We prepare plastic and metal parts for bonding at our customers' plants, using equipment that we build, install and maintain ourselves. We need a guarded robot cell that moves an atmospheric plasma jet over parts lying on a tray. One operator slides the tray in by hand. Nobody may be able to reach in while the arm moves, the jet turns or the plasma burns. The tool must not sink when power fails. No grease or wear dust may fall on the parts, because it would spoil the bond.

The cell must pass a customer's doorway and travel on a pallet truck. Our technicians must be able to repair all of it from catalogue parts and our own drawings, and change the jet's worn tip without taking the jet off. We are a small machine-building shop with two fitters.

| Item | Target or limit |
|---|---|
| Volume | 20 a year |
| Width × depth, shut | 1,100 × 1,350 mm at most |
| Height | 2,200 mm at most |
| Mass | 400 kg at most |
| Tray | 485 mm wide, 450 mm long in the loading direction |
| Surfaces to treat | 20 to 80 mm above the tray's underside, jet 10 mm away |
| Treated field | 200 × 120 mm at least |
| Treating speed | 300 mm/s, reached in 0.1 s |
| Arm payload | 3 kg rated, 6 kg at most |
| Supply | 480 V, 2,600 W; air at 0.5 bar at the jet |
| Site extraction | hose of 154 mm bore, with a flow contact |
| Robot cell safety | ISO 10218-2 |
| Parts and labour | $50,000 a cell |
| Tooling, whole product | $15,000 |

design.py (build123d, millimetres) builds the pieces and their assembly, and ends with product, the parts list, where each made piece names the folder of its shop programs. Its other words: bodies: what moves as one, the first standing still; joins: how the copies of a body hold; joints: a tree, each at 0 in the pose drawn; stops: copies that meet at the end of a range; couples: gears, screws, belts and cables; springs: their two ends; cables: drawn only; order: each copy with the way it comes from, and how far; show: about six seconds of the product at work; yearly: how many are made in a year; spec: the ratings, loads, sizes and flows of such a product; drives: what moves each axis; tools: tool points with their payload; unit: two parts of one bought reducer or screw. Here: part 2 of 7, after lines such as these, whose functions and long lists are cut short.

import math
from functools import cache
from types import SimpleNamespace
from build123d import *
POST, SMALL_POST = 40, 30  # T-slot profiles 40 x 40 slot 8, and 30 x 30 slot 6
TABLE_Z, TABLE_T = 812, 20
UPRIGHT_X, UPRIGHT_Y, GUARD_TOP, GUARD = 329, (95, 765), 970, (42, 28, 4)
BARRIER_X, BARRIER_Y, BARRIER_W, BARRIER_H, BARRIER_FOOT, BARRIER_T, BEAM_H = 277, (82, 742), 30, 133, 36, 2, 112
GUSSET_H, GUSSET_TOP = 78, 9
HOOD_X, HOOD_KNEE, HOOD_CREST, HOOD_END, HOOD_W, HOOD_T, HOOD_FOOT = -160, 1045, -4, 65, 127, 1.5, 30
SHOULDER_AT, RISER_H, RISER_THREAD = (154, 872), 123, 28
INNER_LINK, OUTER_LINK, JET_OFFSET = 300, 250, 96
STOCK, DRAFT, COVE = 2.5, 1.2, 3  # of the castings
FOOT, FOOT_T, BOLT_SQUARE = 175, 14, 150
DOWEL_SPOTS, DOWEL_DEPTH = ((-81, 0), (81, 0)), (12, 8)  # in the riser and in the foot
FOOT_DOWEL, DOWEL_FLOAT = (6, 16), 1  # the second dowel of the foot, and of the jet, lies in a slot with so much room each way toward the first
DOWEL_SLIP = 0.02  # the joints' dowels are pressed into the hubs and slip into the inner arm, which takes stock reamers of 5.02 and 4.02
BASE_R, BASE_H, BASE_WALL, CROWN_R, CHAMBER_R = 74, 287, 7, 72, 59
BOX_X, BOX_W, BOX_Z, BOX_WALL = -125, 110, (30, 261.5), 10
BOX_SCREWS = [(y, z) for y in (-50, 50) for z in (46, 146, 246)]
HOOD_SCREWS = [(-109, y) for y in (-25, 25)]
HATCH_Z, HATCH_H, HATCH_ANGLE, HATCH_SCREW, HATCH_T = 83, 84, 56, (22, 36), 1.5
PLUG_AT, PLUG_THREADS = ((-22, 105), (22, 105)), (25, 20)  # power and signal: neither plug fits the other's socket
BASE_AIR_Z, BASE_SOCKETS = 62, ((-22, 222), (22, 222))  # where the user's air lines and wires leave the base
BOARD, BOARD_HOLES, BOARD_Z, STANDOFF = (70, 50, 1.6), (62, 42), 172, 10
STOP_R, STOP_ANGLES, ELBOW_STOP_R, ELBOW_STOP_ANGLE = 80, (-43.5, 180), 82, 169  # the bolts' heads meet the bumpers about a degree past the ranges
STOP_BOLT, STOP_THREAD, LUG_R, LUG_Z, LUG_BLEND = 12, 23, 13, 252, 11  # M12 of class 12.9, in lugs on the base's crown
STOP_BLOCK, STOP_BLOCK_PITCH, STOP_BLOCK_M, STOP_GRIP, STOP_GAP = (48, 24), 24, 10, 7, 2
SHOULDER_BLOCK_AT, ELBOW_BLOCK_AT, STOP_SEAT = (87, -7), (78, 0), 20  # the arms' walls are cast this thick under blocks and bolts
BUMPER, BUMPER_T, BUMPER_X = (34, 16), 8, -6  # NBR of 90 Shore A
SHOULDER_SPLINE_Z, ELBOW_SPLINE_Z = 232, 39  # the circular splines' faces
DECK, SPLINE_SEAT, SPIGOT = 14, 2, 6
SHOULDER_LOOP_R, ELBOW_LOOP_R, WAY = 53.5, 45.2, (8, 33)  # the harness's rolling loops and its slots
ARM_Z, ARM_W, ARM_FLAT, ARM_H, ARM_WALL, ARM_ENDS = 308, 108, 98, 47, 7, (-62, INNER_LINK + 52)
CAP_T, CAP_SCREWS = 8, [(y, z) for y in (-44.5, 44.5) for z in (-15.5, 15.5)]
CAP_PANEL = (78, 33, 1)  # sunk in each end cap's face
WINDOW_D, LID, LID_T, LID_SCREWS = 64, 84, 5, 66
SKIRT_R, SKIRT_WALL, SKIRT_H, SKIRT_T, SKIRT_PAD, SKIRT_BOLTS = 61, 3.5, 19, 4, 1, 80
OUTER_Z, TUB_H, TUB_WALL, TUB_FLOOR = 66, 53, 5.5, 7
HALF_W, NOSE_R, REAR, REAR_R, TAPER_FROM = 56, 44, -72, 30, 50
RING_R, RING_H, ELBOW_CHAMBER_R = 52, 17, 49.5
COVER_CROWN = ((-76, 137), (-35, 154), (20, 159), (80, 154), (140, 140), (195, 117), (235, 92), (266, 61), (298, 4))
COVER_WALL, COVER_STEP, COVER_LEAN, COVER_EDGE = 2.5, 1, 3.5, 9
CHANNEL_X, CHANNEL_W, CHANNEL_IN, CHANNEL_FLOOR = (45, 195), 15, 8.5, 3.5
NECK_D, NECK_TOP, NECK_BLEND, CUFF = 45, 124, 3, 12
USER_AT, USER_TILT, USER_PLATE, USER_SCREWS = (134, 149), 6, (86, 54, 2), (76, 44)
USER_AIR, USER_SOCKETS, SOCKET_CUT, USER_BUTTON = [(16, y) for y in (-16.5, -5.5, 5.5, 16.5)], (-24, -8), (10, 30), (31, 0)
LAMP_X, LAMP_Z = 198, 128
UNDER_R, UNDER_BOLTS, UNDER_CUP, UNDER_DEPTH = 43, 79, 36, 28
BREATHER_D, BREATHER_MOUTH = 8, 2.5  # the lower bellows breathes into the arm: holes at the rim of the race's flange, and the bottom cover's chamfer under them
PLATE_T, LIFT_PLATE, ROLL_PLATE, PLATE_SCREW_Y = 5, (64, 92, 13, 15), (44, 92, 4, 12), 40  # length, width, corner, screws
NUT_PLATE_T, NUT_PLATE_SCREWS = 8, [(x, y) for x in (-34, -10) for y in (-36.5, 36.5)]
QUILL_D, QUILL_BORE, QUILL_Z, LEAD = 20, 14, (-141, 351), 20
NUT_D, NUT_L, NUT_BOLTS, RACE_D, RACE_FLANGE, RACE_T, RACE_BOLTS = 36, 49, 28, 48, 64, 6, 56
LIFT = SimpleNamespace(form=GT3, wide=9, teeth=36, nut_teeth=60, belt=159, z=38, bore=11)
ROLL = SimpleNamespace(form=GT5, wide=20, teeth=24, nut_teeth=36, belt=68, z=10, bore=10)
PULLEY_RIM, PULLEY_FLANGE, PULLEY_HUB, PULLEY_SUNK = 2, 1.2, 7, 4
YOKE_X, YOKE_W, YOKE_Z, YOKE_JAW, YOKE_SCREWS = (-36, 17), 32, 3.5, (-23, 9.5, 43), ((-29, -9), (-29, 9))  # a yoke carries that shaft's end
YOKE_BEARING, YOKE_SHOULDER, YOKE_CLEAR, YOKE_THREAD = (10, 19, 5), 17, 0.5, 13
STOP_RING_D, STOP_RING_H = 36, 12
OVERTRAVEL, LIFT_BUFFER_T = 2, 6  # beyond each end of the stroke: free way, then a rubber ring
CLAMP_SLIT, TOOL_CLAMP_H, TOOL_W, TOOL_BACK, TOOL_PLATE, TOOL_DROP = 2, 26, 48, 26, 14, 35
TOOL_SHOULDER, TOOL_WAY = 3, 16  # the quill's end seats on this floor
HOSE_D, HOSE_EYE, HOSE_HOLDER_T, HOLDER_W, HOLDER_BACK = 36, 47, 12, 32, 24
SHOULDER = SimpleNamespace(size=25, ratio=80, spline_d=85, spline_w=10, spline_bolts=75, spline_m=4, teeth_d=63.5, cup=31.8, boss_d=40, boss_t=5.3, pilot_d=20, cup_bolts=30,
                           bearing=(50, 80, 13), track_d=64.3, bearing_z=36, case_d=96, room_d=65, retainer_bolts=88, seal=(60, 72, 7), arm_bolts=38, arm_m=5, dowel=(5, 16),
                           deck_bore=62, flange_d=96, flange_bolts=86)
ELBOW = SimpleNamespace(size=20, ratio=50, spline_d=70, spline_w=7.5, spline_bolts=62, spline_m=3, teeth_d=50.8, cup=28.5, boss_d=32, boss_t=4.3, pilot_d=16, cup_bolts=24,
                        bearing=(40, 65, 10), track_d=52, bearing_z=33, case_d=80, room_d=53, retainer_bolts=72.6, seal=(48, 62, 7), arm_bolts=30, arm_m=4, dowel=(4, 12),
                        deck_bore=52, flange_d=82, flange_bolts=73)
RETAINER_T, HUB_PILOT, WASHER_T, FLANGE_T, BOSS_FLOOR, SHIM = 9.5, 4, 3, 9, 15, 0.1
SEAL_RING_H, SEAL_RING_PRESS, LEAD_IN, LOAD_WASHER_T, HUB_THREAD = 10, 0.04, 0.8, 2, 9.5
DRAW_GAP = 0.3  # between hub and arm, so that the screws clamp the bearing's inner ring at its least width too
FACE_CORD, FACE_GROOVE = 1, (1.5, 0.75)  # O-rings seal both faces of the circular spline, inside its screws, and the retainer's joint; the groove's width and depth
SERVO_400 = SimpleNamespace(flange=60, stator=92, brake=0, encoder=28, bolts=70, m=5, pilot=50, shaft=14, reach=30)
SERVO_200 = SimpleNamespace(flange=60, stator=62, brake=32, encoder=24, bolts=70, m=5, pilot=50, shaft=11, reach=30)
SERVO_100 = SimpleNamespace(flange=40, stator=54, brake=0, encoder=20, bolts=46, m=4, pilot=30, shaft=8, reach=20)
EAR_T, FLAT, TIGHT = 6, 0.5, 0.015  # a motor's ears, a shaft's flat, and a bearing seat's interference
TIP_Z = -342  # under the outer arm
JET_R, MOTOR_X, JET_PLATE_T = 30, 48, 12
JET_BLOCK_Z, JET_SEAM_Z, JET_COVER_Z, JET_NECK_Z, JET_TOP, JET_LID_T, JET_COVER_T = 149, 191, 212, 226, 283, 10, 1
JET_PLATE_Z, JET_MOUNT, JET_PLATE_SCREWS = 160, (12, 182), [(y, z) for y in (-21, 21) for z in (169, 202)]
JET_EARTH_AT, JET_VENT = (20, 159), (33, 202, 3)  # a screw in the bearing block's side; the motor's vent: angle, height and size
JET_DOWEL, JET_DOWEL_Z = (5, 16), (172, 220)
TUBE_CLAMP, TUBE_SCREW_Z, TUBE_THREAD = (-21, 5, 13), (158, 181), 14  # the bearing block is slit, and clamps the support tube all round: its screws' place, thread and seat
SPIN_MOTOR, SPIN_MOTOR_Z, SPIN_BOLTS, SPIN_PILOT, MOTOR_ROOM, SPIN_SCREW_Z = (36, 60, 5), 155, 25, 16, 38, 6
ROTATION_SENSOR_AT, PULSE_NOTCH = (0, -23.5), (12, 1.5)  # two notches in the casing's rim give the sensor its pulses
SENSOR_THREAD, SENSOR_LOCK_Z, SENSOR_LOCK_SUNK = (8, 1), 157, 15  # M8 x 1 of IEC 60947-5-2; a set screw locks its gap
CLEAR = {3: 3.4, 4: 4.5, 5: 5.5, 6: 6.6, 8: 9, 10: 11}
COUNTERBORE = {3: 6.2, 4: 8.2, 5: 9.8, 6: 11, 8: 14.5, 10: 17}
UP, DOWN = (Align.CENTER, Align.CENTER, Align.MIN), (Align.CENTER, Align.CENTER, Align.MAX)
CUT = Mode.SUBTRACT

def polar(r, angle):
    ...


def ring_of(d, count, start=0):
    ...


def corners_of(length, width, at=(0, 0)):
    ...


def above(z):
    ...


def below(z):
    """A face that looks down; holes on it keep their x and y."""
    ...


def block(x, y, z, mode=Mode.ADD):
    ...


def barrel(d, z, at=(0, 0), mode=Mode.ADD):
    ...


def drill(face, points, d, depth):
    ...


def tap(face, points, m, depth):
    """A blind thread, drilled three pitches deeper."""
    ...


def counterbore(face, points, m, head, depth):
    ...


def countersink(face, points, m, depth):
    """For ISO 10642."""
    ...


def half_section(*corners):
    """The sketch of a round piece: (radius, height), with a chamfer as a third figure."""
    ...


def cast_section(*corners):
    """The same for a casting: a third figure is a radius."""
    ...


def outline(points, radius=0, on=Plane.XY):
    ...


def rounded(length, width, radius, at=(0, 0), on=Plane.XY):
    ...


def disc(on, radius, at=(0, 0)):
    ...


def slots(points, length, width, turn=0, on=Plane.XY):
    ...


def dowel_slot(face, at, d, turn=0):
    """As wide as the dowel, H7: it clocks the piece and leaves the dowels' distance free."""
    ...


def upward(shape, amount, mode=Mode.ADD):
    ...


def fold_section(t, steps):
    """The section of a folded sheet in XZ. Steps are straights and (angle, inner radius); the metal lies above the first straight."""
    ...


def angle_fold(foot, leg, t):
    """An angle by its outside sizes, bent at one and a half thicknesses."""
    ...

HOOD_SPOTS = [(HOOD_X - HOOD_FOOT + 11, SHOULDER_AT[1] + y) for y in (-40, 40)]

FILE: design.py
GUARD_L, GUARD_EDGE = UPRIGHT_Y[1] - UPRIGHT_Y[0] + SMALL_POST, 25


def make_guard_rail():
    """An angle; it lies along its own z."""
    wide, deep, t = GUARD
    with BuildPart() as rail:
        upward(outline([(0, 0), (wide, 0), (wide, t), (t, t), (t, deep), (0, deep)]), GUARD_L)
        countersink(Plane.XZ, [(GUARD_EDGE, z) for z in (SMALL_POST / 2, GUARD_L - SMALL_POST / 2)], 6, t)
    return rail.part


BARRIER_FOLD = angle_fold(BARRIER_FOOT, BARRIER_H, BARRIER_T)


def make_barrier_bracket():
    with BuildPart() as bracket:
        extrude(fold_section(BARRIER_T, BARRIER_FOLD), BARRIER_W / 2, both=True)
        drill(above(BARRIER_T), [(12, -7), (12, 7)], CLEAR[5], BARRIER_T)
        extrude(slots([(0, BEAM_H)], 22, 4.4, 90, Plane.YZ.offset(BARRIER_FOOT)), -BARRIER_T, mode=CUT)
    return bracket.part


def make_barrier_gusset():
    with BuildPart() as gusset:
        upward(outline([(0, 0), (BARRIER_FOOT, 0), (BARRIER_FOOT, GUSSET_H), (BARRIER_FOOT - GUSSET_TOP, GUSSET_H), (0, 2 * BARRIER_T)], 1), BARRIER_T)
    return gusset.part


HOOD_TOP = TABLE_Z + RISER_H + BOX_Z[1]
HOOD_SLOPE = math.degrees(math.atan2(HOOD_TOP - HOOD_KNEE, HOOD_CREST - HOOD_X))
HOOD_R = 2


def hood_fold():
    knee, crest = (HOOD_R * math.tan(math.radians(a / 2)) for a in (90 - HOOD_SLOPE, HOOD_SLOPE))
    return (HOOD_FOOT - HOOD_R - HOOD_T, (90, HOOD_R), HOOD_KNEE - TABLE_Z - HOOD_R - HOOD_T - knee, (HOOD_SLOPE - 90, HOOD_R),
            math.hypot(HOOD_TOP - HOOD_KNEE, HOOD_CREST - HOOD_X) - knee - crest, (-HOOD_SLOPE, HOOD_R), HOOD_END - HOOD_CREST - crest)


def make_hood_roof():
    with BuildPart() as roof:
        extrude(fold_section(HOOD_T, hood_fold()), HOOD_W / 2, both=True)
        drill(above(HOOD_T), [(x - HOOD_X + HOOD_FOOT, y - SHOULDER_AT[1]) for x, y in HOOD_SPOTS], CLEAR[5], HOOD_T)
        drill(above(HOOD_TOP - TABLE_Z + HOOD_T), [(SHOULDER_AT[0] + x - HOOD_X + HOOD_FOOT, y) for x, y in HOOD_SCREWS], 5.5, HOOD_T)
        drill(above(HOOD_TOP - TABLE_Z + HOOD_T), [(SHOULDER_AT[0] - STOP_R - HOOD_X + HOOD_FOOT, 0)], 2 * LUG_R + 4, HOOD_T)  # round the stop bolt's lug
    return roof.part


def make_hood_side():
    with BuildPart() as side:
        upward(outline([(HOOD_X - HOOD_T, TABLE_Z + 1), (HOOD_END, TABLE_Z + 1), (HOOD_END, HOOD_TOP + HOOD_T), (HOOD_CREST - 0.6, HOOD_TOP + HOOD_T), (HOOD_X - HOOD_T, HOOD_KNEE + 0.6)], 2), HOOD_T)
    return side.part


# ================================================================ Base
STOP_SPOTS = [polar(STOP_R, angle) for angle in STOP_ANGLES]


def crown_plan(z=0):
    with BuildSketch(above(z)) as shape:
        Circle(CROWN_R)
        with Locations(*STOP_SPOTS):
            Circle(LUG_R)
        fillet([v for v in shape.vertices() if abs(math.hypot(v.X, v.Y) - CROWN_R) < 0.01 and min(math.dist((v.X, v.Y), at) for at in STOP_SPOTS) < LUG_R + 1], LUG_BLEND)
    return shape.sketch


def stop_lug(x, y):
    """As cast: a rib with draft runs back from it to the parting."""
    r, high = LUG_R + 2, BASE_H + 10 - LUG_Z
    with BuildPart() as lug:
        with BuildSketch(Plane.XZ):
            with Locations((x, LUG_Z + high / 2)):
                Rectangle(2 * r + 1, high)
        extrude(amount=r - y + 1, both=True, taper=DRAFT)
        with BuildSketch(above(LUG_Z - 1)):
            with Locations((x, y)):
                Circle(r + 1)
                if abs(y) > r:
                    Rectangle(2 * r + 2, -y, align=(Align.CENTER, Align.MIN))
        extrude(amount=high + 2, mode=Mode.INTERSECT)
    return lug.part


def base_outside():
    """The casting as it leaves the sand, parted on its plane of symmetry."""
    with BuildPart() as casting:
        with BuildSketch(Plane.XZ):
            with Locations((0, FOOT_T + 1)):
                Rectangle(FOOT + 2, FOOT_T + 3 + STOCK, align=(Align.CENTER, Align.MAX))
        extrude(amount=FOOT / 2, both=True, taper=DRAFT)
        upward(rounded(FOOT + 6, FOOT + 6, 16, on=above(-10)), 40, Mode.INTERSECT)
        revolve(cast_section((0, 5), (BASE_R + 11, 5), (BASE_R + 11, FOOT_T - 2), (BASE_R, FOOT_T + 2, 4), (BASE_R, BASE_H + 10), (0, BASE_H + 10)), Axis.Z)
        with BuildSketch(Plane.XZ):  # connector box
            with Locations((BOX_X - STOCK - 1, BOX_Z[0])):
                Rectangle(90, BOX_Z[1] - BOX_Z[0] + STOCK + 1, align=Align.MIN)
        extrude(amount=BOX_W / 2, both=True, taper=DRAFT)
        fillet([edge for edge in casting.edges(Select.LAST) if abs(math.hypot((edge @ 0.5).X, (edge @ 0.5).Y) - BASE_R) < 0.01], COVE)  # where it meets the column
        for at in STOP_SPOTS:
            add(stop_lug(*at))
        fillet([edge for edge in casting.edges() if abs(math.hypot((edge @ 0.5).X, (edge @ 0.5).Y) - BASE_R) < 0.01 and LUG_Z < (edge @ 0.5).Z < BOX_Z[1]], 2)  # under the front lug
        with BuildSketch(Plane.XZ):
            Rectangle(400, 2 * (BASE_H + STOCK + 1.5))
        extrude(amount=FOOT, both=True, taper=DRAFT, mode=Mode.INTERSECT)
    return casting.part


def base_room(prints=0):
    """The motor's room, the connector box, the hatch and the harness's chamber: one core."""
    r, deck, out = BASE_R - BASE_WALL, SHOULDER_SPLINE_Z - DECK - STOCK, 6 + prints
    bore, chamber, floor = SHOULDER.deck_bore / 2 - STOCK, CHAMBER_R - STOCK, SHOULDER_SPLINE_Z + SPLINE_SEAT + STOCK
    with BuildPart() as room:
        low, high, wide = BOX_Z[0] + BOX_WALL, BOX_Z[1] - BOX_WALL, BOX_W - 2 * BOX_WALL
        extrude(rounded(wide, high - low, 8, (0, (low + high) / 2), Plane.YZ.offset(BOX_X - out)), out - BOX_X - BASE_R - 2)
        fillet(room.edges().group_by(Axis.X)[-1], COVE)
        revolve(half_section((0, -out), (r, -out), (r, deck, 7), (bore, deck), (bore, floor), (chamber, floor, 2), (chamber, BASE_H + out), (0, BASE_H + out)), Axis.Z)
        extrude(rounded(wide - 4, deck - low - 12, 8, (0, (low + deck - 8) / 2), Plane.YZ.offset(BOX_X)), -BOX_X - 30)
        extrude(rounded(40, HATCH_H - 24, 8, (0, HATCH_Z), Plane.YZ.offset(50)), BASE_R - 50 + out)
        upward(harness_slot(SHOULDER_LOOP_R, deck - 1), floor - deck + 4)
    return room.part


HATCH_FACES = [Plane((*polar(BASE_R, s * HATCH_SCREW[0]), HATCH_Z), (0, 0, 1), (*polar(1, s * HATCH_SCREW[0]), 0)) for s in (-1, 1)]
HATCH_SPOTS = [(-HATCH_SCREW[1], 0), (HATCH_SCREW[1], 0)]
FOOT_SEAT, SPOT_FACE, NOTCH = FOOT_T - 2, 17, (36, 12, 3)
BOX_FACE = Plane((BOX_X, 0, 0), (0, -1, 0), (-1, 0, 0))


def foot_notches():
    """To lever the arm off its dowels."""
    return [rounded(NOTCH[0], 2 * NOTCH[1], 6.5, (0, s * (FOOT / 2 + 2))) for s in (-1, 1)]


def foot_dowel_slot():
    return dowel_slot(Plane.XY, DOWEL_SPOTS[1], FOOT_DOWEL[0])


def harness_slot(x, z=0):
    return slots([(x, 0)], WAY[1], WAY[0], 90, above(z))


def deck(gear, face):
    """The reducer's seat; face is the deck's side toward the motor."""
    drill(face, [(0, 0)], gear.deck_bore, DECK + 1)
    with Locations(face):  # lead-in for the O-ring
        Cone(gear.deck_bore / 2, gear.deck_bore / 2 + LEAD_IN, LEAD_IN, align=DOWN, mode=CUT)
    drill(face.offset(-DECK), [(0, 0)], gear.spline_d, SPLINE_SEAT + 1)
    spline_groove(gear, face.offset(-DECK).reverse())
    if gear is ELBOW:
        counterbore(face, ring_of(gear.spline_bolts, 12, 15), gear.spline_m, gear.spline_m + 0.5, DECK)
    else:
        countersink(face, ring_of(gear.spline_bolts, 12, 15), gear.spline_m, DECK)
    tap(face, ring_of(gear.flange_bolts, 4, 0 if gear is ELBOW else 90), 4, 9)


def make_base():
    with BuildPart() as base:
        add(base_outside())
        add(base_room(), mode=CUT)
        block((-200, 200), (-200, 200), (-20, 0), CUT)
        block((-200, 200), (-200, 200), (BASE_H, BASE_H + 20), CUT)
        block((-200, BOX_X), (-200, 200), (0, BASE_H), CUT)
        upward(disc(above(BOX_Z[1]), 200) - crown_plan(BOX_Z[1]), BASE_H - BOX_Z[1], CUT)
        barrel(2 * CHAMBER_R, (SHOULDER_SPLINE_Z + SPLINE_SEAT, BASE_H), mode=CUT)
        barrel(SHOULDER.flange_d + 4, (SHOULDER_SPLINE_Z - DECK - 5, SHOULDER_SPLINE_Z - DECK), mode=CUT)
        deck(SHOULDER, below(SHOULDER_SPLINE_Z - DECK))
        tap(above(BASE_H), STOP_SPOTS, STOP_BOLT, STOP_THREAD)
        tap(above(BOX_Z[1]), HOOD_SCREWS, 4, 8)
        tap(BOX_FACE, BOX_SCREWS, 4, 10)
        for face in HATCH_FACES:
            drill(face.offset(1), HATCH_SPOTS, 3, BASE_WALL + 2)
        bolts = corners_of(BOLT_SQUARE, BOLT_SQUARE)
        drill(above(FOOT_T + 4), bolts, SPOT_FACE, FOOT_T + 4 - FOOT_SEAT)
        drill(above(FOOT_T), bolts, CLEAR[10], FOOT_T)
        drill(below(0), DOWEL_SPOTS[:1], FOOT_DOWEL[0], DOWEL_DEPTH[1])
        upward(foot_dowel_slot(), DOWEL_DEPTH[1], CUT)
        for notch in foot_notches():
            upward(notch, NOTCH[2], CUT)
    return base.part


def make_hatch():
    with BuildPart() as hatch:
        with BuildSketch(Plane.XZ.rotated((0, 0, -HATCH_ANGLE / 2))):
            with Locations((BASE_R + HATCH_T / 2, HATCH_Z)):
                Rectangle(HATCH_T, HATCH_H)
        revolve(axis=Axis.Z, revolution_arc=HATCH_ANGLE)
        for face in HATCH_FACES:
            drill(face.offset(HATCH_T + 1), HATCH_SPOTS, CLEAR[3], HATCH_T + 2)
    return hatch.part


CONNECTOR_T = 3
BOARD_SPOTS = corners_of(*BOARD_HOLES, (0, BOARD_Z))
BASE_AIR = [(y, BASE_AIR_Z) for _, y in USER_AIR]


def make_connector_plate():
    with BuildPart() as plate:
        upward(rounded(BOX_W, BOX_Z[1] - BOX_Z[0] - 3, 4, (0, sum(BOX_Z) / 2)), CONNECTOR_T)
        drill(above(CONNECTOR_T), BOX_SCREWS, CLEAR[4], CONNECTOR_T)
        for at, thread in zip(PLUG_AT, PLUG_THREADS):
            drill(above(CONNECTOR_T), [at], thread + 0.5, CONNECTOR_T)
        drill(above(CONNECTOR_T), BASE_AIR, 6.2, CONNECTOR_T)
        for at in BASE_SOCKETS:
            upward(rounded(*SOCKET_CUT[::-1], 2, at), CONNECTOR_T, CUT)
        drill(above(CONNECTOR_T), BOARD_SPOTS, CLEAR[3], CONNECTOR_T)
    return plate.part


def make_battery_board():
    with BuildPart() as board:
        Box(*BOARD, align=UP)
        drill(above(BOARD[2]), corners_of(*BOARD_HOLES), 3.2, BOARD[2])
    return board.part


# ================================================================ Reducers of shoulder and elbow
def bearing_top(gear):
    return gear.bearing_z + gear.bearing[2]


def dowel_depth(gear):
    return 1.5 * gear.dowel[0]


def spline_seal_r(gear):
    return gear.room_d / 2 + FACE_GROOVE[0]


def retainer_seal_r(gear):
    return gear.bearing[1] / 2 + FACE_CORD


def spline_groove(gear, face):
    wide, deep = FACE_GROOVE
    with Locations(face):
        add(bush(2 * spline_seal_r(gear) + wide, 2 * spline_seal_r(gear) - wide, (-deep, 0)), mode=CUT)


def reducer_housing(gear):
    """Its top is faced to the bearing that it gets, 0.02 low, so that the retainer clamps the ring; drawn flush"""
    r, seat, top = gear.case_d / 2, gear.bearing[1] / 2, bearing_top(gear)
    gland, floor = retainer_seal_r(gear) + FACE_GROOVE[0] / 2, top - FACE_GROOVE[1]
    with BuildPart() as housing:
        revolve(half_section((gear.spline_d / 2, gear.spline_w - 4, 0.5), (r, gear.spline_w - 4, 0.5), (r, top, 0.5), (gland, top), (gland, floor), (seat, floor, 0.4), (seat, gear.bearing_z),
                             (gear.room_d / 2, gear.bearing_z), (gear.room_d / 2, gear.spline_w), (gear.spline_d / 2, gear.spline_w)), Axis.Z)
        spline_groove(gear, below(gear.spline_w))
        tap(below(gear.spline_w), ring_of(gear.spline_bolts, 12, 15), gear.spline_m, 3 * gear.spline_m)
        tap(above(top), ring_of(gear.retainer_bolts, 6), 3, 8)
    return housing.part


def reducer_hub(gear):
    """Its seat is h5, as a preloaded crossed roller bearing asks; the ring is clamped between its collar and the seal ring."""
    seat, collar, top = gear.bearing[0] / 2, gear.seal[0] / 2, bearing_top(gear) + HUB_PILOT
    with BuildPart() as hub:
        revolve(half_section((0, gear.cup - 3), (gear.pilot_d / 2 - 0.01, gear.cup - 3, 0.5), (gear.pilot_d / 2 - 0.01, gear.cup + SHIM), (gear.boss_d / 2, gear.cup + SHIM), (gear.boss_d / 2, gear.bearing_z - 3),
                             (collar, gear.bearing_z - 3, 0.5), (collar, gear.bearing_z), (seat, gear.bearing_z), (seat, top, 0.8), (0, top)), Axis.Z)
        tap(below(gear.cup + SHIM), ring_of(gear.cup_bolts, 8), gear.spline_m, 2 * gear.spline_m + 1)
        tap(above(top), ring_of(gear.arm_bolts, 8, 22.5), gear.arm_m, HUB_THREAD)
        drill(above(top), ring_of(gear.arm_bolts, 2), gear.dowel[0], dowel_depth(gear))
    return hub.part


def seal_ring(gear, stock=0):
    """Hardened and ground. It is pressed on the arm, takes the hub's pilot and bears on the bearing at z = 0; the seal's lip runs on it."""
    bore, r, low, top, edge = gear.bearing[0] / 2 - stock, gear.seal[0] / 2 + stock, -stock, SEAL_RING_H + stock, 0.4 + 2 * stock
    lead = LEAD_IN + 1.5 * stock
    with BuildPart() as ring:
        revolve(half_section((bore, low, edge), (r - lead, low), (r, low + 2 * lead), (r, top, edge), (bore, top, edge)), Axis.Z)
    return ring.part


def load_washer(gear):
    """It spreads the force of the arm's eight screws over the casting."""
    outside = gear.bearing[0] - 1
    with BuildPart() as washer:
        add(bush(outside, 2 * gear.arm_bolts - outside, (0, LOAD_WASHER_T)))
        drill(above(LOAD_WASHER_T), ring_of(gear.arm_bolts, 8, 22.5), CLEAR[gear.arm_m], LOAD_WASHER_T)
    return washer.part


def reducer_retainer(gear):
    r, seat, lip, floor = gear.case_d / 2, gear.seal[1] / 2, gear.track_d / 2 + 1.5, RETAINER_T - gear.seal[2]
    with BuildPart() as ring:
        revolve(half_section((lip, 0), (r, 0, 0.5), (r, RETAINER_T, 0.5), (seat, RETAINER_T, 0.5), (seat, floor), (lip, floor)), Axis.Z)
        drill(above(RETAINER_T), ring_of(gear.retainer_bolts, 6), CLEAR[3], RETAINER_T)
    return ring.part


def cup_washer(gear):
    with BuildPart() as washer:
        revolve(half_section((gear.pilot_d / 2, 0), (gear.boss_d / 2, 0, 0.5), (gear.boss_d / 2, WASHER_T, 0.5), (gear.pilot_d / 2, WASHER_T)), Axis.Z)
        drill(above(WASHER_T), ring_of(gear.cup_bolts, 8), CLEAR[gear.spline_m], WASHER_T)
    return washer.part


O_GROOVE = (1.6, 2.8, 1.4)  # depth, width and distance from the flange, for a 2 mm cord


def motor_flange(gear):
    """The motor seats on z = 0."""
    r, spigot, pilot, top = gear.flange_d / 2, gear.deck_bore / 2 - 0.02, SERVO_400.pilot / 2, FLANGE_T + SPIGOT
    root, low, high = gear.deck_bore / 2 - O_GROOVE[0], FLANGE_T + O_GROOVE[2], FLANGE_T + O_GROOVE[2] + O_GROOVE[1]
    with BuildPart() as flange:
        revolve(half_section((pilot, 0, 0.5), (r, 0, 0.5), (r, FLANGE_T, 0.5), (spigot, FLANGE_T), (spigot, low), (root, low), (root, high), (spigot, high), (spigot, top, 0.6),
                             (17, top), (17, 3.5), (pilot, 3.5)), Axis.Z)
        drill(above(FLANGE_T), ring_of(SERVO_400.bolts, 4, 45), SERVO_400.m, FLANGE_T)
        drill(above(FLANGE_T), ring_of(gear.flange_bolts, 4), CLEAR[4], FLANGE_T)
    return flange.part


def make_shoulder_housing():
    return reducer_housing(SHOULDER)


def make_shoulder_hub():
    return reducer_hub(SHOULDER)


def make_shoulder_seal_ring():
    return seal_ring(SHOULDER)


def make_shoulder_load_washer():
    return load_washer(SHOULDER)


def make_shoulder_retainer():
    return reducer_retainer(SHOULDER)


def make_shoulder_cup_washer():
    return cup_washer(SHOULDER)


def make_shoulder_motor_flange():
    return motor_flange(SHOULDER)


def make_elbow_housing():
    return reducer_housing(ELBOW)


def make_elbow_hub():
    return reducer_hub(ELBOW)


def make_elbow_seal_ring():
    return seal_ring(ELBOW)


def make_elbow_load_washer():
    return load_washer(ELBOW)


def make_elbow_retainer():
    return reducer_retainer(ELBOW)


def make_elbow_cup_washer():
    return cup_washer(ELBOW)


def make_elbow_motor_flange():
    return motor_flange(ELBOW)


# ================================================================ Inner arm
SHOULDER_FACE = SHOULDER_SPLINE_Z + bearing_top(SHOULDER) - ARM_Z  # the seal rings on the arm's two bosses bear on the bearings' inner rings
ELBOW_FACE = OUTER_Z + ELBOW_SPLINE_Z - bearing_top(ELBOW)
SHOULDER_END, ELBOW_END = SHOULDER_FACE + HUB_PILOT + DRAW_GAP, ELBOW_FACE - HUB_PILOT - DRAW_GAP
SHOULDER_FLOOR, ELBOW_FLOOR = SHOULDER_FACE + HUB_PILOT + BOSS_FLOOR, ELBOW_FACE - HUB_PILOT - BOSS_FLOOR

ELBOW_AXIS = (INNER_LINK, 0)
ELBOW_STOP_SPOTS = [(INNER_LINK + x, y) for x, y in (polar(ELBOW_STOP_R, s * ELBOW_STOP_ANGLE) for s in (-1, 1))]
stop_block_holes = lambda x=0, y=0: [(x + s * STOP_BLOCK_PITCH / 2, y) for s in (-1, 1)]
spigot_r = lambda gear: (gear.bearing[0] + SEAL_RING_PRESS) / 2
SKIRT_SPOTS, SKIRT_WAY, SKIRT_PAD_D, COLLAR_D, COLLAR_H = ring_of(SKIRT_BOLTS, 4, 45), SKIRT_T + 0.2, 92, 56, 3


def stop_seat(length, width, at, z):
    """The thick place in an arm's wall that takes a stop's threads: it is cut from the core, and blended."""
    with BuildPart(mode=Mode.PRIVATE) as seat:
        upward(rounded(length, width, 10, at, above(z)), STOP_SEAT)
        fillet(seat.edges().filter_by(Plane.XY), COVE)
    add(seat.part, mode=CUT)
    fillet(edges(Select.NEW), 2)


def arm_section(on, inset=0):
    """The inner arm's section: flat above and below, bulged at the sides."""
    flat, wide, high = ARM_FLAT / 2 - inset, ARM_W / 2 - inset, ARM_H / 2 - inset
    with BuildSketch(on) as section:
        with BuildLine():
            for s in (-1, 1):
                ThreePointArc((s * flat, -high), (s * wide, 0), (s * flat, high))
                Line((-flat, s * high), (flat, s * high))
        make_face()
        fillet(section.vertices(), 6 - inset)
    return section.sketch


def across_arm(x):
    return Plane((x, 0, ARM_H / 2), (0, 1, 0), (1, 0, 0))


def inner_arm_outside():
    """The casting, parted at half its height."""
    lean = math.tan(math.radians(DRAFT + 0.8))
    with BuildPart() as casting:
        extrude(arm_section(across_arm(ARM_ENDS[0] - 10)), ARM_ENDS[1] - ARM_ENDS[0] + 20)
        with BuildSketch(above(ARM_H / 2)):
            with Locations((sum(ARM_ENDS) / 2, 0)):
                Rectangle(ARM_ENDS[1] - ARM_ENDS[0] + 2 * STOCK + 1, 2 * ARM_W)
        extrude(amount=ARM_H, both=True, taper=DRAFT + 0.3, mode=Mode.INTERSECT)
        pad, boss, low = SKIRT_PAD_D / 2, SHOULDER.seal[0] / 2 + STOCK, SHOULDER_END - STOCK
        revolve(cast_section((0, low), (boss, low), (boss - low * lean + 1, -SKIRT_PAD - STOCK, COVE), (pad - 4, -SKIRT_PAD - STOCK), (pad + 2, 2), (0, 2)), Axis.Z)
        foot, top = COLLAR_D / 2 + 2 * COVE, ELBOW_END + STOCK
        revolve(Pos(ELBOW_AXIS) * cast_section((0, ARM_H - 1), (foot, ARM_H - 1), (foot, ARM_H), (COLLAR_D / 2, ARM_H, COVE), (ELBOW.seal[0] / 2 + STOCK, top), (0, top)), Axis(ELBOW_AXIS, (0, 0, 1)))
    return casting.part


def inner_arm_room(prints=0):
    wide, high, corner, out = ARM_W / 2 - ARM_WALL - 1, ARM_H / 2 - ARM_WALL, 10, 6 + prints
    octagon = [(s * y, t * z) for s, t in ((1, 1), (-1, 1), (-1, -1), (1, -1)) for y, z in ((wide, high - corner), (wide - corner, high))[::s * t]]
    with BuildPart() as room:
        extrude(outline(octagon, 5, across_arm(ARM_ENDS[0] - out)), ARM_ENDS[1] - ARM_ENDS[0] + 2 * out, dir=(1, 0, 0))
        barrel(WINDOW_D, (ARM_H / 2, ARM_H + 1 + prints / 2))
        barrel(WINDOW_D, (-1 - prints / 2, ARM_H / 2), ELBOW_AXIS)
        r, floor = SHOULDER.bearing[0] / 2 - STOCK, SHOULDER_FLOOR + STOCK
        revolve(cast_section((0, floor), (r, floor, COVE), (r, ARM_H / 2), (0, ARM_H / 2)), Axis.Z)
        stop_seat(*STOP_BLOCK, SHOULDER_BLOCK_AT, 0)
        x, y = ELBOW_STOP_SPOTS[1]
        stop_seat(2 * LUG_R, 2 * (y + LUG_R), (x, 0), ARM_H - STOP_SEAT)
    return room.part


def make_inner_arm():
    on_elbow = lambda points: [(INNER_LINK + x, y) for x, y in points]
    with BuildPart() as arm:
        add(inner_arm_outside())
        add(inner_arm_room(), mode=CUT)
        block((ARM_ENDS[0] - 20, ARM_ENDS[0]), (-100, 100), (-50, 100), CUT)
        block((ARM_ENDS[1], ARM_ENDS[1] + 20), (-100, 100), (-50, 100), CUT)
        r, spigot, seat = SHOULDER.seal[0] / 2, spigot_r(SHOULDER), SHOULDER_FACE + SEAL_RING_H  # the shoulder's boss: the seal ring's seat, and the screws' floor
        revolve(half_section((0, -40), (50, -40), (50, -SKIRT_PAD), (r, -SKIRT_PAD), (r, seat), (spigot, seat), (spigot, SHOULDER_END, 0.5), (0, SHOULDER_END)), Axis.Z, mode=CUT)
        barrel(SHOULDER.bearing[0], (SHOULDER_FLOOR, ARM_WALL + 1), mode=CUT)
        drill(above(SHOULDER_FLOOR), ring_of(SHOULDER.arm_bolts, 8, 22.5), CLEAR[SHOULDER.arm_m], BOSS_FLOOR)
        drill(above(SHOULDER_FLOOR), ring_of(SHOULDER.arm_bolts, 2), SHOULDER.dowel[0] + DOWEL_SLIP, BOSS_FLOOR)
        r, spigot, seat, collar = ELBOW.seal[0] / 2, spigot_r(ELBOW), ELBOW_FACE - SEAL_RING_H, ARM_H + COLLAR_H
        revolve(Pos(INNER_LINK, 0) * half_section((0, 80), (40, 80), (40, collar), (r, collar), (r, seat), (spigot, seat), (spigot, ELBOW_END, 0.5), (0, ELBOW_END)), Axis((INNER_LINK, 0, 0), (0, 0, 1)), mode=CUT)
        barrel(ELBOW.bearing[0], (ARM_H - ARM_WALL - 1, ELBOW_FLOOR), ELBOW_AXIS, CUT)
        drill(below(ELBOW_FLOOR), on_elbow(ring_of(ELBOW.arm_bolts, 8, 22.5)), CLEAR[ELBOW.arm_m], BOSS_FLOOR)
        drill(below(ELBOW_FLOOR), on_elbow(ring_of(ELBOW.arm_bolts, 2)), ELBOW.dowel[0] + DOWEL_SLIP, BOSS_FLOOR)
        upward(harness_slot(SHOULDER_LOOP_R, -1), ARM_WALL + 2, CUT)  # the harness comes in
        upward(harness_slot(INNER_LINK - ELBOW_LOOP_R, ARM_H - ARM_WALL - 1), ARM_WALL + 2, CUT)  # and leaves
        drill(below(-SKIRT_PAD), SKIRT_SPOTS, 4, ARM_WALL + 2)
        drill(below(0), stop_block_holes(*SHOULDER_BLOCK_AT), STOP_BLOCK_M, STOP_SEAT)
        drill(above(ARM_H), ELBOW_STOP_SPOTS, STOP_BOLT, STOP_SEAT)
        drill(above(ARM_H), corners_of(LID_SCREWS, LID_SCREWS), 3, ARM_WALL + 1)
        drill(below(0), corners_of(LID_SCREWS, LID_SCREWS, ELBOW_AXIS), 3, ARM_WALL + 1)
        for face in (across_arm(ARM_ENDS[0]).reverse(), across_arm(ARM_ENDS[1])):
            tap(face, CAP_SCREWS, 3, 9)
    return arm.part


SHOULDER_STOP_H, ELBOW_STOP_H = ARM_Z - BASE_H - STOP_GAP, OUTER_Z - ARM_H - STOP_GAP


def stop_block(high):
    """It reaches across the joint's gap, so that a stop bolt is struck on its seated head and not bent."""
    with BuildPart() as piece:
        upward(rounded(*STOP_BLOCK, 1), high)
        counterbore(above(high), stop_block_holes(), STOP_BLOCK_M, high - STOP_GRIP, high)
    return piece.part


def make_shoulder_stop_block():
    return stop_block(SHOULDER_STOP_H)


def make_elbow_stop_block():
    return stop_block(ELBOW_STOP_H)


def make_stop_bumper():
    with BuildPart() as pad:
        upward(rounded(*BUMPER, 1), BUMPER_T)
    return pad.part


def make_arm_end_cap():
    with BuildPart() as cap:
        upward(arm_section(Plane.XY, 0.5), CAP_T)
        fillet(cap.edges().group_by(Axis.Z)[-1], 4)
        upward(rounded(74, 28, 8), CAP_T - CAP_PANEL[2] - 3, CUT)
        extrude(rounded(*CAP_PANEL[:2], 7, on=above(CAP_T)), -CAP_PANEL[2], taper=30, mode=CUT)
        counterbore(above(CAP_T), CAP_SCREWS, 3, 4, CAP_T)
    return cap.part


def make_arm_lid():
    with BuildPart() as lid:
        upward(rounded(LID, LID, 14), LID_T)
        fillet(lid.edges().group_by(Axis.Z)[-1], 3)
        counterbore(above(LID_T), corners_of(LID_SCREWS, LID_SCREWS), 3, 2, LID_T)
    return lid.part


def skirt_way():
    return harness_slot(SHOULDER_LOOP_R - 0.5, -SKIRT_WAY)


def make_shoulder_skirt():
    """It closes the harness's chamber."""
    inside, bore = SKIRT_R - SKIRT_WALL, SHOULDER.seal[0] / 2 + 0.1
    with BuildPart() as skirt:
        revolve(half_section((bore, 0, 0.5), (SKIRT_R, 0, 1), (SKIRT_R, -SKIRT_H, 0.5), (inside, -SKIRT_H), (inside, -SKIRT_T), (bore, -SKIRT_T)), Axis.Z)
        drill(above(0), SKIRT_SPOTS, CLEAR[4], SKIRT_T)
        upward(skirt_way(), SKIRT_WAY, CUT)
    return skirt.part


# ================================================================ Outer arm
def pitch_radii(stage):
    """Of the motor's pulley and the nut's."""
    return [teeth * stage.form.pitch / (2 * math.pi) for teeth in (stage.teeth, stage.nut_teeth)]


def pulley_w(stage):
    return stage.wide + 2 * PULLEY_RIM


def centres(stage):
    """The distance at which the belt is taut."""
    (small, large), apart = pitch_radii(stage), 100
    for _ in range(20):
        lean = math.asin((large - small) / apart)
        apart = (stage.belt * stage.form.pitch - math.pi * (small + large) - 2 * (large - small) * lean) / (2 * math.cos(lean))
    return apart


LIFT_X, ROLL_X = OUTER_LINK - centres(LIFT), OUTER_LINK - centres(ROLL)
FLANK_R = ((OUTER_LINK - TAPER_FROM) ** 2 + HALF_W ** 2 - NOSE_R ** 2) / (2 * (HALF_W - NOSE_R))  # the flanks run into the nose on this arc
QUILL_AXIS = (OUTER_LINK, 0)
on_quill = lambda points: [(OUTER_LINK + x, y) for x, y in points]
half_width = lambda x: HALF_W - FLANK_R + math.sqrt(FLANK_R ** 2 - max(x - TAPER_FROM, 0) ** 2)
COVER_SPOTS = [(x, s * (half_width(x) - CHANNEL_IN)) for x in CHANNEL_X for s in (-1, 1)]
PLATE_SPOTS = corners_of(2 * LIFT_PLATE[3], 2 * PLATE_SCREW_Y, (LIFT_X, 0)) + corners_of(2 * ROLL_PLATE[3], 2 * PLATE_SCREW_Y, (ROLL_X, 0))
BREATHER_SPOTS = on_quill(ring_of(RACE_FLANGE, 6, 30))


def plan(inset, z):
    """The outer arm from above."""
    wide, nose, corner = HALF_W - inset, NOSE_R - inset, REAR_R - inset
    turn = math.degrees(math.atan2(FLANK_R - HALF_W, OUTER_LINK - TAPER_FROM))
    meet = Vector(OUTER_LINK, 0) + Vector(polar(nose, turn))
    with BuildSketch(above(z)) as shape:
        with BuildLine():
            for s in (-1, 1):
                RadiusArc((REAR + inset, s * (HALF_W - REAR_R)), (REAR + REAR_R, s * wide), s * corner)
                Line((REAR + REAR_R, s * wide), (TAPER_FROM, s * wide))
                RadiusArc((TAPER_FROM, s * wide), (meet.X, s * meet.Y), s * (FLANK_R - inset))
            ThreePointArc(meet, (OUTER_LINK + nose, 0), (meet.X, -meet.Y))
            Line((REAR + inset, REAR_R - HALF_W), (REAR + inset, HALF_W - REAR_R))
        make_face()
    return shape.sketch


def outer_arm_outside():
    """The casting, parted at its rim; the harness's chamber opens downward."""
    top, low, lean = TUB_H + STOCK, -RING_H - STOCK, math.tan(math.radians(DRAFT))
    roof = ELBOW_SPLINE_Z - SPLINE_SEAT - STOCK
    with BuildPart() as casting:
        loft([plan((top - low) * lean, low), plan(0, top)], ruled=True)
        revolve(cast_section((RING_R + 1.5, low), (RING_R + 2, -STOCK, COVE), (320, -STOCK), (320, low)), Axis.Z, mode=CUT)
        revolve(cast_section((0, low), (ELBOW_CHAMBER_R - 2, low), (ELBOW_CHAMBER_R - 4, roof, COVE), (0, roof)), Axis.Z, mode=CUT)
    return casting.part


def outer_arm_room(prints=0):
    """The tub for belts and pulleys, round the screws' bosses."""
    bosses = COVER_SPOTS + PLATE_SPOTS + on_quill(NUT_PLATE_SCREWS)
    with BuildPart() as room:
        with BuildSketch(above(TUB_FLOOR)) as shape:
            add(plan(TUB_WALL + 0.5, 0))
            Circle(ELBOW_CHAMBER_R + 6, mode=CUT)
            with Locations((CHANNEL_X[0], 0)):
                Rectangle(300, 300, align=(Align.MAX, Align.CENTER), mode=CUT)
            with Locations(*[(x, y + math.copysign(10, y)) for x, y in bosses]):
                SlotOverall(31, 11, rotation=90, mode=CUT)
            offset(amount=-2.5)
            offset(amount=2.5)
        extrude(amount=TUB_H + STOCK - TUB_FLOOR + 1 + prints)
        fillet(room.edges().group_by(Axis.Z)[0], 2)
        stop_seat(STOP_BLOCK[0] + 20, STOP_BLOCK[1], (ELBOW_BLOCK_AT[0] - 10, 0), 0)
    return room.part


def yoke_plan(room=0, radius=3):
    return rounded(YOKE_X[1] - YOKE_X[0] + 2 * room, YOKE_W + 2 * room, radius, (sum(YOKE_X) / 2, 0))


def yoke_pocket():
    """The yoke slides in it when the belt is tensioned."""
    return Pos(ROLL_X, 0, YOKE_Z - YOKE_CLEAR) * yoke_plan(5, 10.5)


def make_outer_arm():
    with BuildPart() as arm:
        add(outer_arm_outside())
        add(outer_arm_room(), mode=CUT)
        block((-100, 320), (-100, 100), (TUB_H, TUB_H + 10), CUT)
        revolve(half_section((RING_R, 0), (320, 0), (320, -30), (0, -30), (0, ELBOW_SPLINE_Z - SPLINE_SEAT), (ELBOW_CHAMBER_R, ELBOW_SPLINE_Z - SPLINE_SEAT), (ELBOW_CHAMBER_R, -RING_H), (RING_R, -RING_H)), Axis.Z, mode=CUT)
        deck(ELBOW, above(TUB_H))
        upward(harness_slot(-ELBOW_LOOP_R, TUB_H - DECK - SPLINE_SEAT), DECK + SPLINE_SEAT, CUT)
        drill(below(0), [QUILL_AXIS], RACE_D, TUB_FLOOR + 1)
        drill(below(0), on_quill(ring_of(RACE_BOLTS, 6)), 4, TUB_FLOOR + 1)
        drill(below(0), BREATHER_SPOTS, BREATHER_D, TUB_FLOOR + 1)
        tap(below(0), on_quill(ring_of(UNDER_BOLTS, 3)), 3, 6)
        drill(below(0), stop_block_holes(*ELBOW_BLOCK_AT), STOP_BLOCK_M, STOP_SEAT)
        upward(yoke_pocket(), TUB_FLOOR, CUT)
        tap(above(TUB_H), COVER_SPOTS + PLATE_SPOTS + on_quill(NUT_PLATE_SCREWS), 4, 10)
    return arm.part


def motor_plate(size):
    length, width, corner, screws = size
    x, y = length / 2, width / 2
    rim = [(s * a, t * b) for s, t in ((1, 1), (-1, 1), (-1, -1), (1, -1)) for a, b in ((x, y - corner), (x - min(corner, x - screws - 8), y))[::s * t]]
    return outline(rim, 2), slots(corners_of(2 * screws, 2 * PLATE_SCREW_Y), 8.5, 4.5)


def make_lift_motor_plate():
    shape, tension_slots = motor_plate(LIFT_PLATE)
    with BuildPart() as plate:
        upward(shape, PLATE_T)
        upward(tension_slots, PLATE_T, CUT)
        drill(above(PLATE_T), [(0, 0)], SERVO_200.pilot + 0.3, PLATE_T)
        drill(above(PLATE_T), ring_of(SERVO_200.bolts, 4, 45), SERVO_200.m, PLATE_T)
    return plate.part


GEARBOX_NECK = 26


def make_roll_motor_plate():
    shape, tension_slots = motor_plate(ROLL_PLATE)
    with BuildPart() as plate:
        upward(shape, PLATE_T)
        upward(yoke_plan(), PLATE_T)
        upward(tension_slots, PLATE_T, CUT)
        drill(above(PLATE_T), [(0, 0)], GEARBOX_NECK + 0.3, PLATE_T)
        countersink(below(0), ring_of(SERVO_100.bolts, 4, 45), 4, PLATE_T)
        drill(above(PLATE_T), YOKE_SCREWS, CLEAR[4], PLATE_T)
    return plate.part


YOKE_SEAT_Z = YOKE_JAW[1] - YOKE_BEARING[2]


def make_roll_yoke():
    """It is centred on the gearbox's neck, and its bearing takes three fifths of the belt's pull."""
    back, low, high = YOKE_JAW
    with BuildPart() as yoke:
        upward(Pos(0, 0, YOKE_Z) * yoke_plan(), TUB_H - YOKE_Z)
        block((back, YOKE_X[1]), (-YOKE_W, YOKE_W), (low, high), CUT)
        barrel(GEARBOX_NECK, (high, TUB_H), mode=CUT)
        barrel(YOKE_BEARING[1] - TIGHT, (YOKE_SEAT_Z, low), mode=CUT)
        barrel(YOKE_SHOULDER, (YOKE_Z, low), mode=CUT)
        tap(above(TUB_H), YOKE_SCREWS, 4, YOKE_THREAD)
    return yoke.part


def make_nut_plate():
    with BuildPart() as plate:
        with BuildSketch() as shape:
            with BuildLine():
                Polyline((-4, 40.5), (-39.5, 42), (-39.5, -42), (-4, -40.5))
                ThreePointArc((-4, -40.5), (35, 0), (-4, 40.5))
            make_face()
            fillet(shape.vertices().sort_by(Axis.X)[:2], 5)
        extrude(amount=NUT_PLATE_T)
        drill(above(NUT_PLATE_T), [(0, 0)], RACE_D, NUT_PLATE_T)
        drill(above(NUT_PLATE_T), ring_of(RACE_BOLTS, 6), 4, NUT_PLATE_T)
        drill(above(NUT_PLATE_T), NUT_PLATE_SCREWS, CLEAR[4], NUT_PLATE_T)
    return plate.part


USER_FACE = Plane((USER_AT[0], 0, USER_AT[1]), (math.cos(math.radians(USER_TILT)), 0, -math.sin(math.radians(USER_TILT))), (math.sin(math.radians(USER_TILT)), 0, math.cos(math.radians(USER_TILT))))


def cover_body(wall):
    """The cover's outside, or with a wall the room inside it."""
    lean, high, low = math.tan(math.radians(COVER_LEAN)), 170, -1 if wall else 0
    with BuildPart() as body:
        loft([plan(COVER_STEP + wall + z * lean, z) for z in (low, high)], ruled=True)
        with BuildSketch(Plane.XZ):
            with BuildLine():
                crown = Spline(*COVER_CROWN)
                if wall:
                    marks = [k / 16 for k in range(17)]
                    crown = Spline(*[crown @ t + (crown % t).cross(Vector(0, 0, 1)) * wall for t in marks], mode=Mode.REPLACE)
                Polyline(crown @ 1, ((crown @ 1).X, -10), ((crown @ 0).X, -10), crown @ 0)
            make_face()
        extrude(amount=HALF_W + 10, both=True, mode=Mode.INTERSECT)
        roof = max(body.faces(), key=lambda face: face.center().Z)
        fillet(roof.edges(), COVER_EDGE - wall)
    return body.part


def channels(grow):
    return slots([(x, y + math.copysign(20, y)) for x, y in COVER_SPOTS], 40 + CHANNEL_W + 2 * grow, CHANNEL_W + 2 * grow, 90)


def make_top_cover():
    length, width, _ = USER_PLATE
    with BuildPart() as room:
        add(cover_body(COVER_WALL))
        upward(Pos(0, 0, -2) * channels(COVER_WALL), 200, CUT)
    with BuildPart() as cover:
        add(cover_body(0))
        barrel(NECK_D, (30, NECK_TOP), QUILL_AXIS)
        fillet(cover.edges(Select.NEW), NECK_BLEND)
        extrude(rounded(length + 2, width + 2, 6, on=USER_FACE), -34)
        barrel(26, (95, LAMP_Z), (LAMP_X, 0))
        add(room.part, mode=CUT)
        upward(Pos(0, 0, CHANNEL_FLOOR) * channels(0), 200, CUT)
        barrel(NECK_D - 2 * COVER_WALL, (20, NECK_TOP), QUILL_AXIS, CUT)
        extrude(rounded(length - 10, width - 8, 12, on=USER_FACE.offset(1)), -40, mode=CUT)
        drill(USER_FACE, corners_of(*USER_SCREWS), 2.3, 9)
        barrel(11.2, (90, LAMP_Z), (LAMP_X, 0), CUT)
        drill(above(CHANNEL_FLOOR), COVER_SPOTS, CLEAR[4], CHANNEL_FLOOR)
    return cover.part


def make_user_plate():
    length, width, t = USER_PLATE
    with BuildPart() as plate:
        upward(rounded(length, width, 5), t)
        drill(above(t), corners_of(*USER_SCREWS), CLEAR[3], t)
        drill(above(t), USER_AIR, 6.2, t)
        drill(above(t), [USER_BUTTON], 7.2, t)
        for x in USER_SOCKETS:
            upward(rounded(*SOCKET_CUT, 2, (x, 0)), t, CUT)
    return plate.part


def make_bottom_cover():
    neck, inside = NECK_D / 2, NECK_D / 2 - COVER_WALL
    with BuildPart() as cover:
        revolve(half_section((UNDER_CUP - COVER_WALL, 0, BREATHER_MOUTH), (UNDER_R, 0), (UNDER_R, -3, 0.8), (UNDER_CUP, -3), (UNDER_CUP, -15), (neck + 6, -UNDER_DEPTH + 3), (neck, -UNDER_DEPTH + 1), (neck, -UNDER_DEPTH - CUFF, 0.8),
                             (inside, -UNDER_DEPTH - CUFF), (inside, -UNDER_DEPTH + 3), (neck + 4.5, -UNDER_DEPTH + 5.5), (UNDER_CUP - COVER_WALL, -14)), Axis.Z)
        drill(above(0), ring_of(UNDER_BOLTS, 3), CLEAR[3], 3)
    return cover.part


CAP_BEARING, CAP_BORE, CAP_COLLAR, CAP_SCREW_Z = (25, 37, 7), 31, (34, 6), 10.3


def make_bellows_cap():
    """The bellows' cuff seats from z = 0 up to the rim."""
    r, seat, top = NECK_D / 2, (CAP_BEARING[1] - TIGHT) / 2, CUFF + 3
    with BuildPart() as cap:
        revolve(half_section((CAP_BORE / 2, 0), (r, 0, 0.8), (r, CUFF), (r + 2, CUFF), (r + 2, top, 0.5), (seat, top, 0.5), (seat, top - CAP_BEARING[2]), (CAP_BORE / 2, top - CAP_BEARING[2])), Axis.Z)
    return cap.part


def make_cap_sleeve():
    """A set screw holds it on the quill, and the bellows presses the bearing against its collar."""
    bore, seat, collar, wide = QUILL_D / 2, CAP_BEARING[0] / 2 + 0.005, CAP_COLLAR[0] / 2, CAP_BEARING[2]
    with BuildPart() as sleeve:
        revolve(half_section((bore, 0), (seat, 0, 0.5), (seat, wide), (14.2, wide), (14.2, wide + 0.6), (collar, wide + 0.6), (collar, wide + CAP_COLLAR[1], 0.5), (bore, wide + CAP_COLLAR[1], 0.5)), Axis.Z)
        drill(Plane.YZ.offset(collar), [(0, CAP_SCREW_Z)], 3, collar)
    return sleeve.part


def split_clamp(back, screw_x, z, m, wide, floor=-200):
    """The quill's bore, a slit toward -x and a screw across it, whose head seats at y = -wide."""
    barrel(QUILL_D, (floor, 200), mode=CUT)
    block((-back - 1, 0), (-CLAMP_SLIT / 2, CLAMP_SLIT / 2), (-200, 200), CUT)
    drill(Plane.XZ.offset(40), [(screw_x, z)], COUNTERBORE[m], 40 - wide)
    drill(Plane.XZ.offset(40), [(screw_x, z)], CLEAR[m], 40)
    drill(Plane.XZ, [(screw_x, z)], m, 40)


RING_SCREW = (-13.6, 4, 4.5)  # its place, thread and seat


def make_stop_ring():
    with BuildPart() as ring:
        revolve(half_section((QUILL_D / 2 - 1, 0), (STOP_RING_D / 2, 0, 0.5), (STOP_RING_D / 2, STOP_RING_H, 0.5), (QUILL_D / 2 - 1, STOP_RING_H)), Axis.Z)
        split_clamp(STOP_RING_D / 2, RING_SCREW[0], STOP_RING_H / 2, *RING_SCREW[1:])
    return ring.part


def make_lift_buffer():
    return bush(STOP_RING_D - 2, QUILL_D + 1, (0, LIFT_BUFFER_T))


TOOL_FRONT, TOOL_SCREW, HOLDER_CLAMP = JET_OFFSET - JET_R - JET_PLATE_T, (-17.5, 6, 14), (-16, 5, 9)
TOOL_MOUNT_Z = TIP_Z + JET_MOUNT[1] - QUILL_Z[0]
TOOL_DOWEL_SPOTS = [(0, TIP_Z + z - QUILL_Z[0]) for z in JET_DOWEL_Z]


def make_tool_bracket():
    with BuildPart() as bracket:
        upward(rounded(TOOL_FRONT + TOOL_BACK, TOOL_W, 3, ((TOOL_FRONT - TOOL_BACK) / 2, 0), above(-TOOL_DROP)), TOOL_DROP + TOOL_CLAMP_H)
        block((-TOOL_BACK, TOOL_FRONT - TOOL_PLATE), (-TOOL_W, TOOL_W), (-TOOL_DROP, -TOOL_SHOULDER), CUT)
        split_clamp(TOOL_BACK, TOOL_SCREW[0], TOOL_CLAMP_H / 2, *TOOL_SCREW[1:], floor=0)
        barrel(TOOL_WAY, (-TOOL_SHOULDER, 0), mode=CUT)
        drill(Plane.XZ.offset(TOOL_W / 2), [(0, TOOL_CLAMP_H / 2)], 5, TOOL_W / 2)  # a set screw finds the quill's flat
        drill(Plane.YZ.offset(TOOL_FRONT), TOOL_DOWEL_SPOTS, JET_DOWEL[0], JET_DOWEL[1] / 2)
        drill(Plane.YZ.offset(TOOL_FRONT), [(s * JET_MOUNT[0], TOOL_MOUNT_Z) for s in (-1, 1)], CLEAR[8], TOOL_PLATE)
    return bracket.part


def hose_holder_plan():
    with BuildSketch() as shape:
        with Locations(((JET_OFFSET - HOLDER_BACK) / 2, 0)):
            RectangleRounded(JET_OFFSET + HOLDER_BACK, HOLDER_W, 5)
        with Locations((JET_OFFSET, 0)):
            Circle(HOSE_D / 2 + 8)
        fillet(shape.vertices().filter_by_position(Axis.X, JET_OFFSET / 2, JET_OFFSET), 10)
    return shape.sketch


def make_hose_holder():
    with BuildPart() as holder:
        upward(hose_holder_plan(), HOSE_HOLDER_T)
        drill(above(HOSE_HOLDER_T), [(JET_OFFSET, 0)], HOSE_EYE, HOSE_HOLDER_T)
        split_clamp(HOLDER_BACK, HOLDER_CLAMP[0], HOSE_HOLDER_T / 2, *HOLDER_CLAMP[1:])
    return holder.part


# ================================================================ Jet
def jet_plan(inset, z, back=JET_R):
    r = JET_R - inset
    with BuildSketch(above(z)) as shape:
        with BuildLine():
            Polyline((MOTOR_X, r), (-back, r), (-back, -r), (MOTOR_X, -r))
            ThreePointArc((MOTOR_X, -r), (MOTOR_X + r, 0), (MOTOR_X, r))
        make_face()
    return shape.sketch


JET_BACK = Plane((-JET_R, 0, 0), (0, -1, 0), (-1, 0, 0))
jet_side = lambda s, inset=0: Plane((0, s * (JET_R - inset), 0), (1, 0, 0), (0, s, 0))
jet_side_spots = lambda s, points: [(x, -s * z) for x, z in points]
JET_LID_SCREWS = [(y, JET_TOP - JET_LID_T / 2) for y in (-14, 14)]
SPIN_SPOTS = [(MOTOR_X + x, y) for x, y in ring_of(SPIN_BOLTS, 3)]
TUBE_SCREW_SPOTS = [(TUBE_CLAMP[0], z) for z in TUBE_SCREW_Z]
SENSOR_WAY_D, SENSOR_LOCK = SENSOR_THREAD[0] - SENSOR_THREAD[1], [(-ROTATION_SENSOR_AT[1], SENSOR_LOCK_Z)]
VENT_FACE = Plane((MOTOR_X, 0, JET_VENT[1]), (0, 0, 1), (*polar(1, JET_VENT[0]), 0)).offset(JET_R)
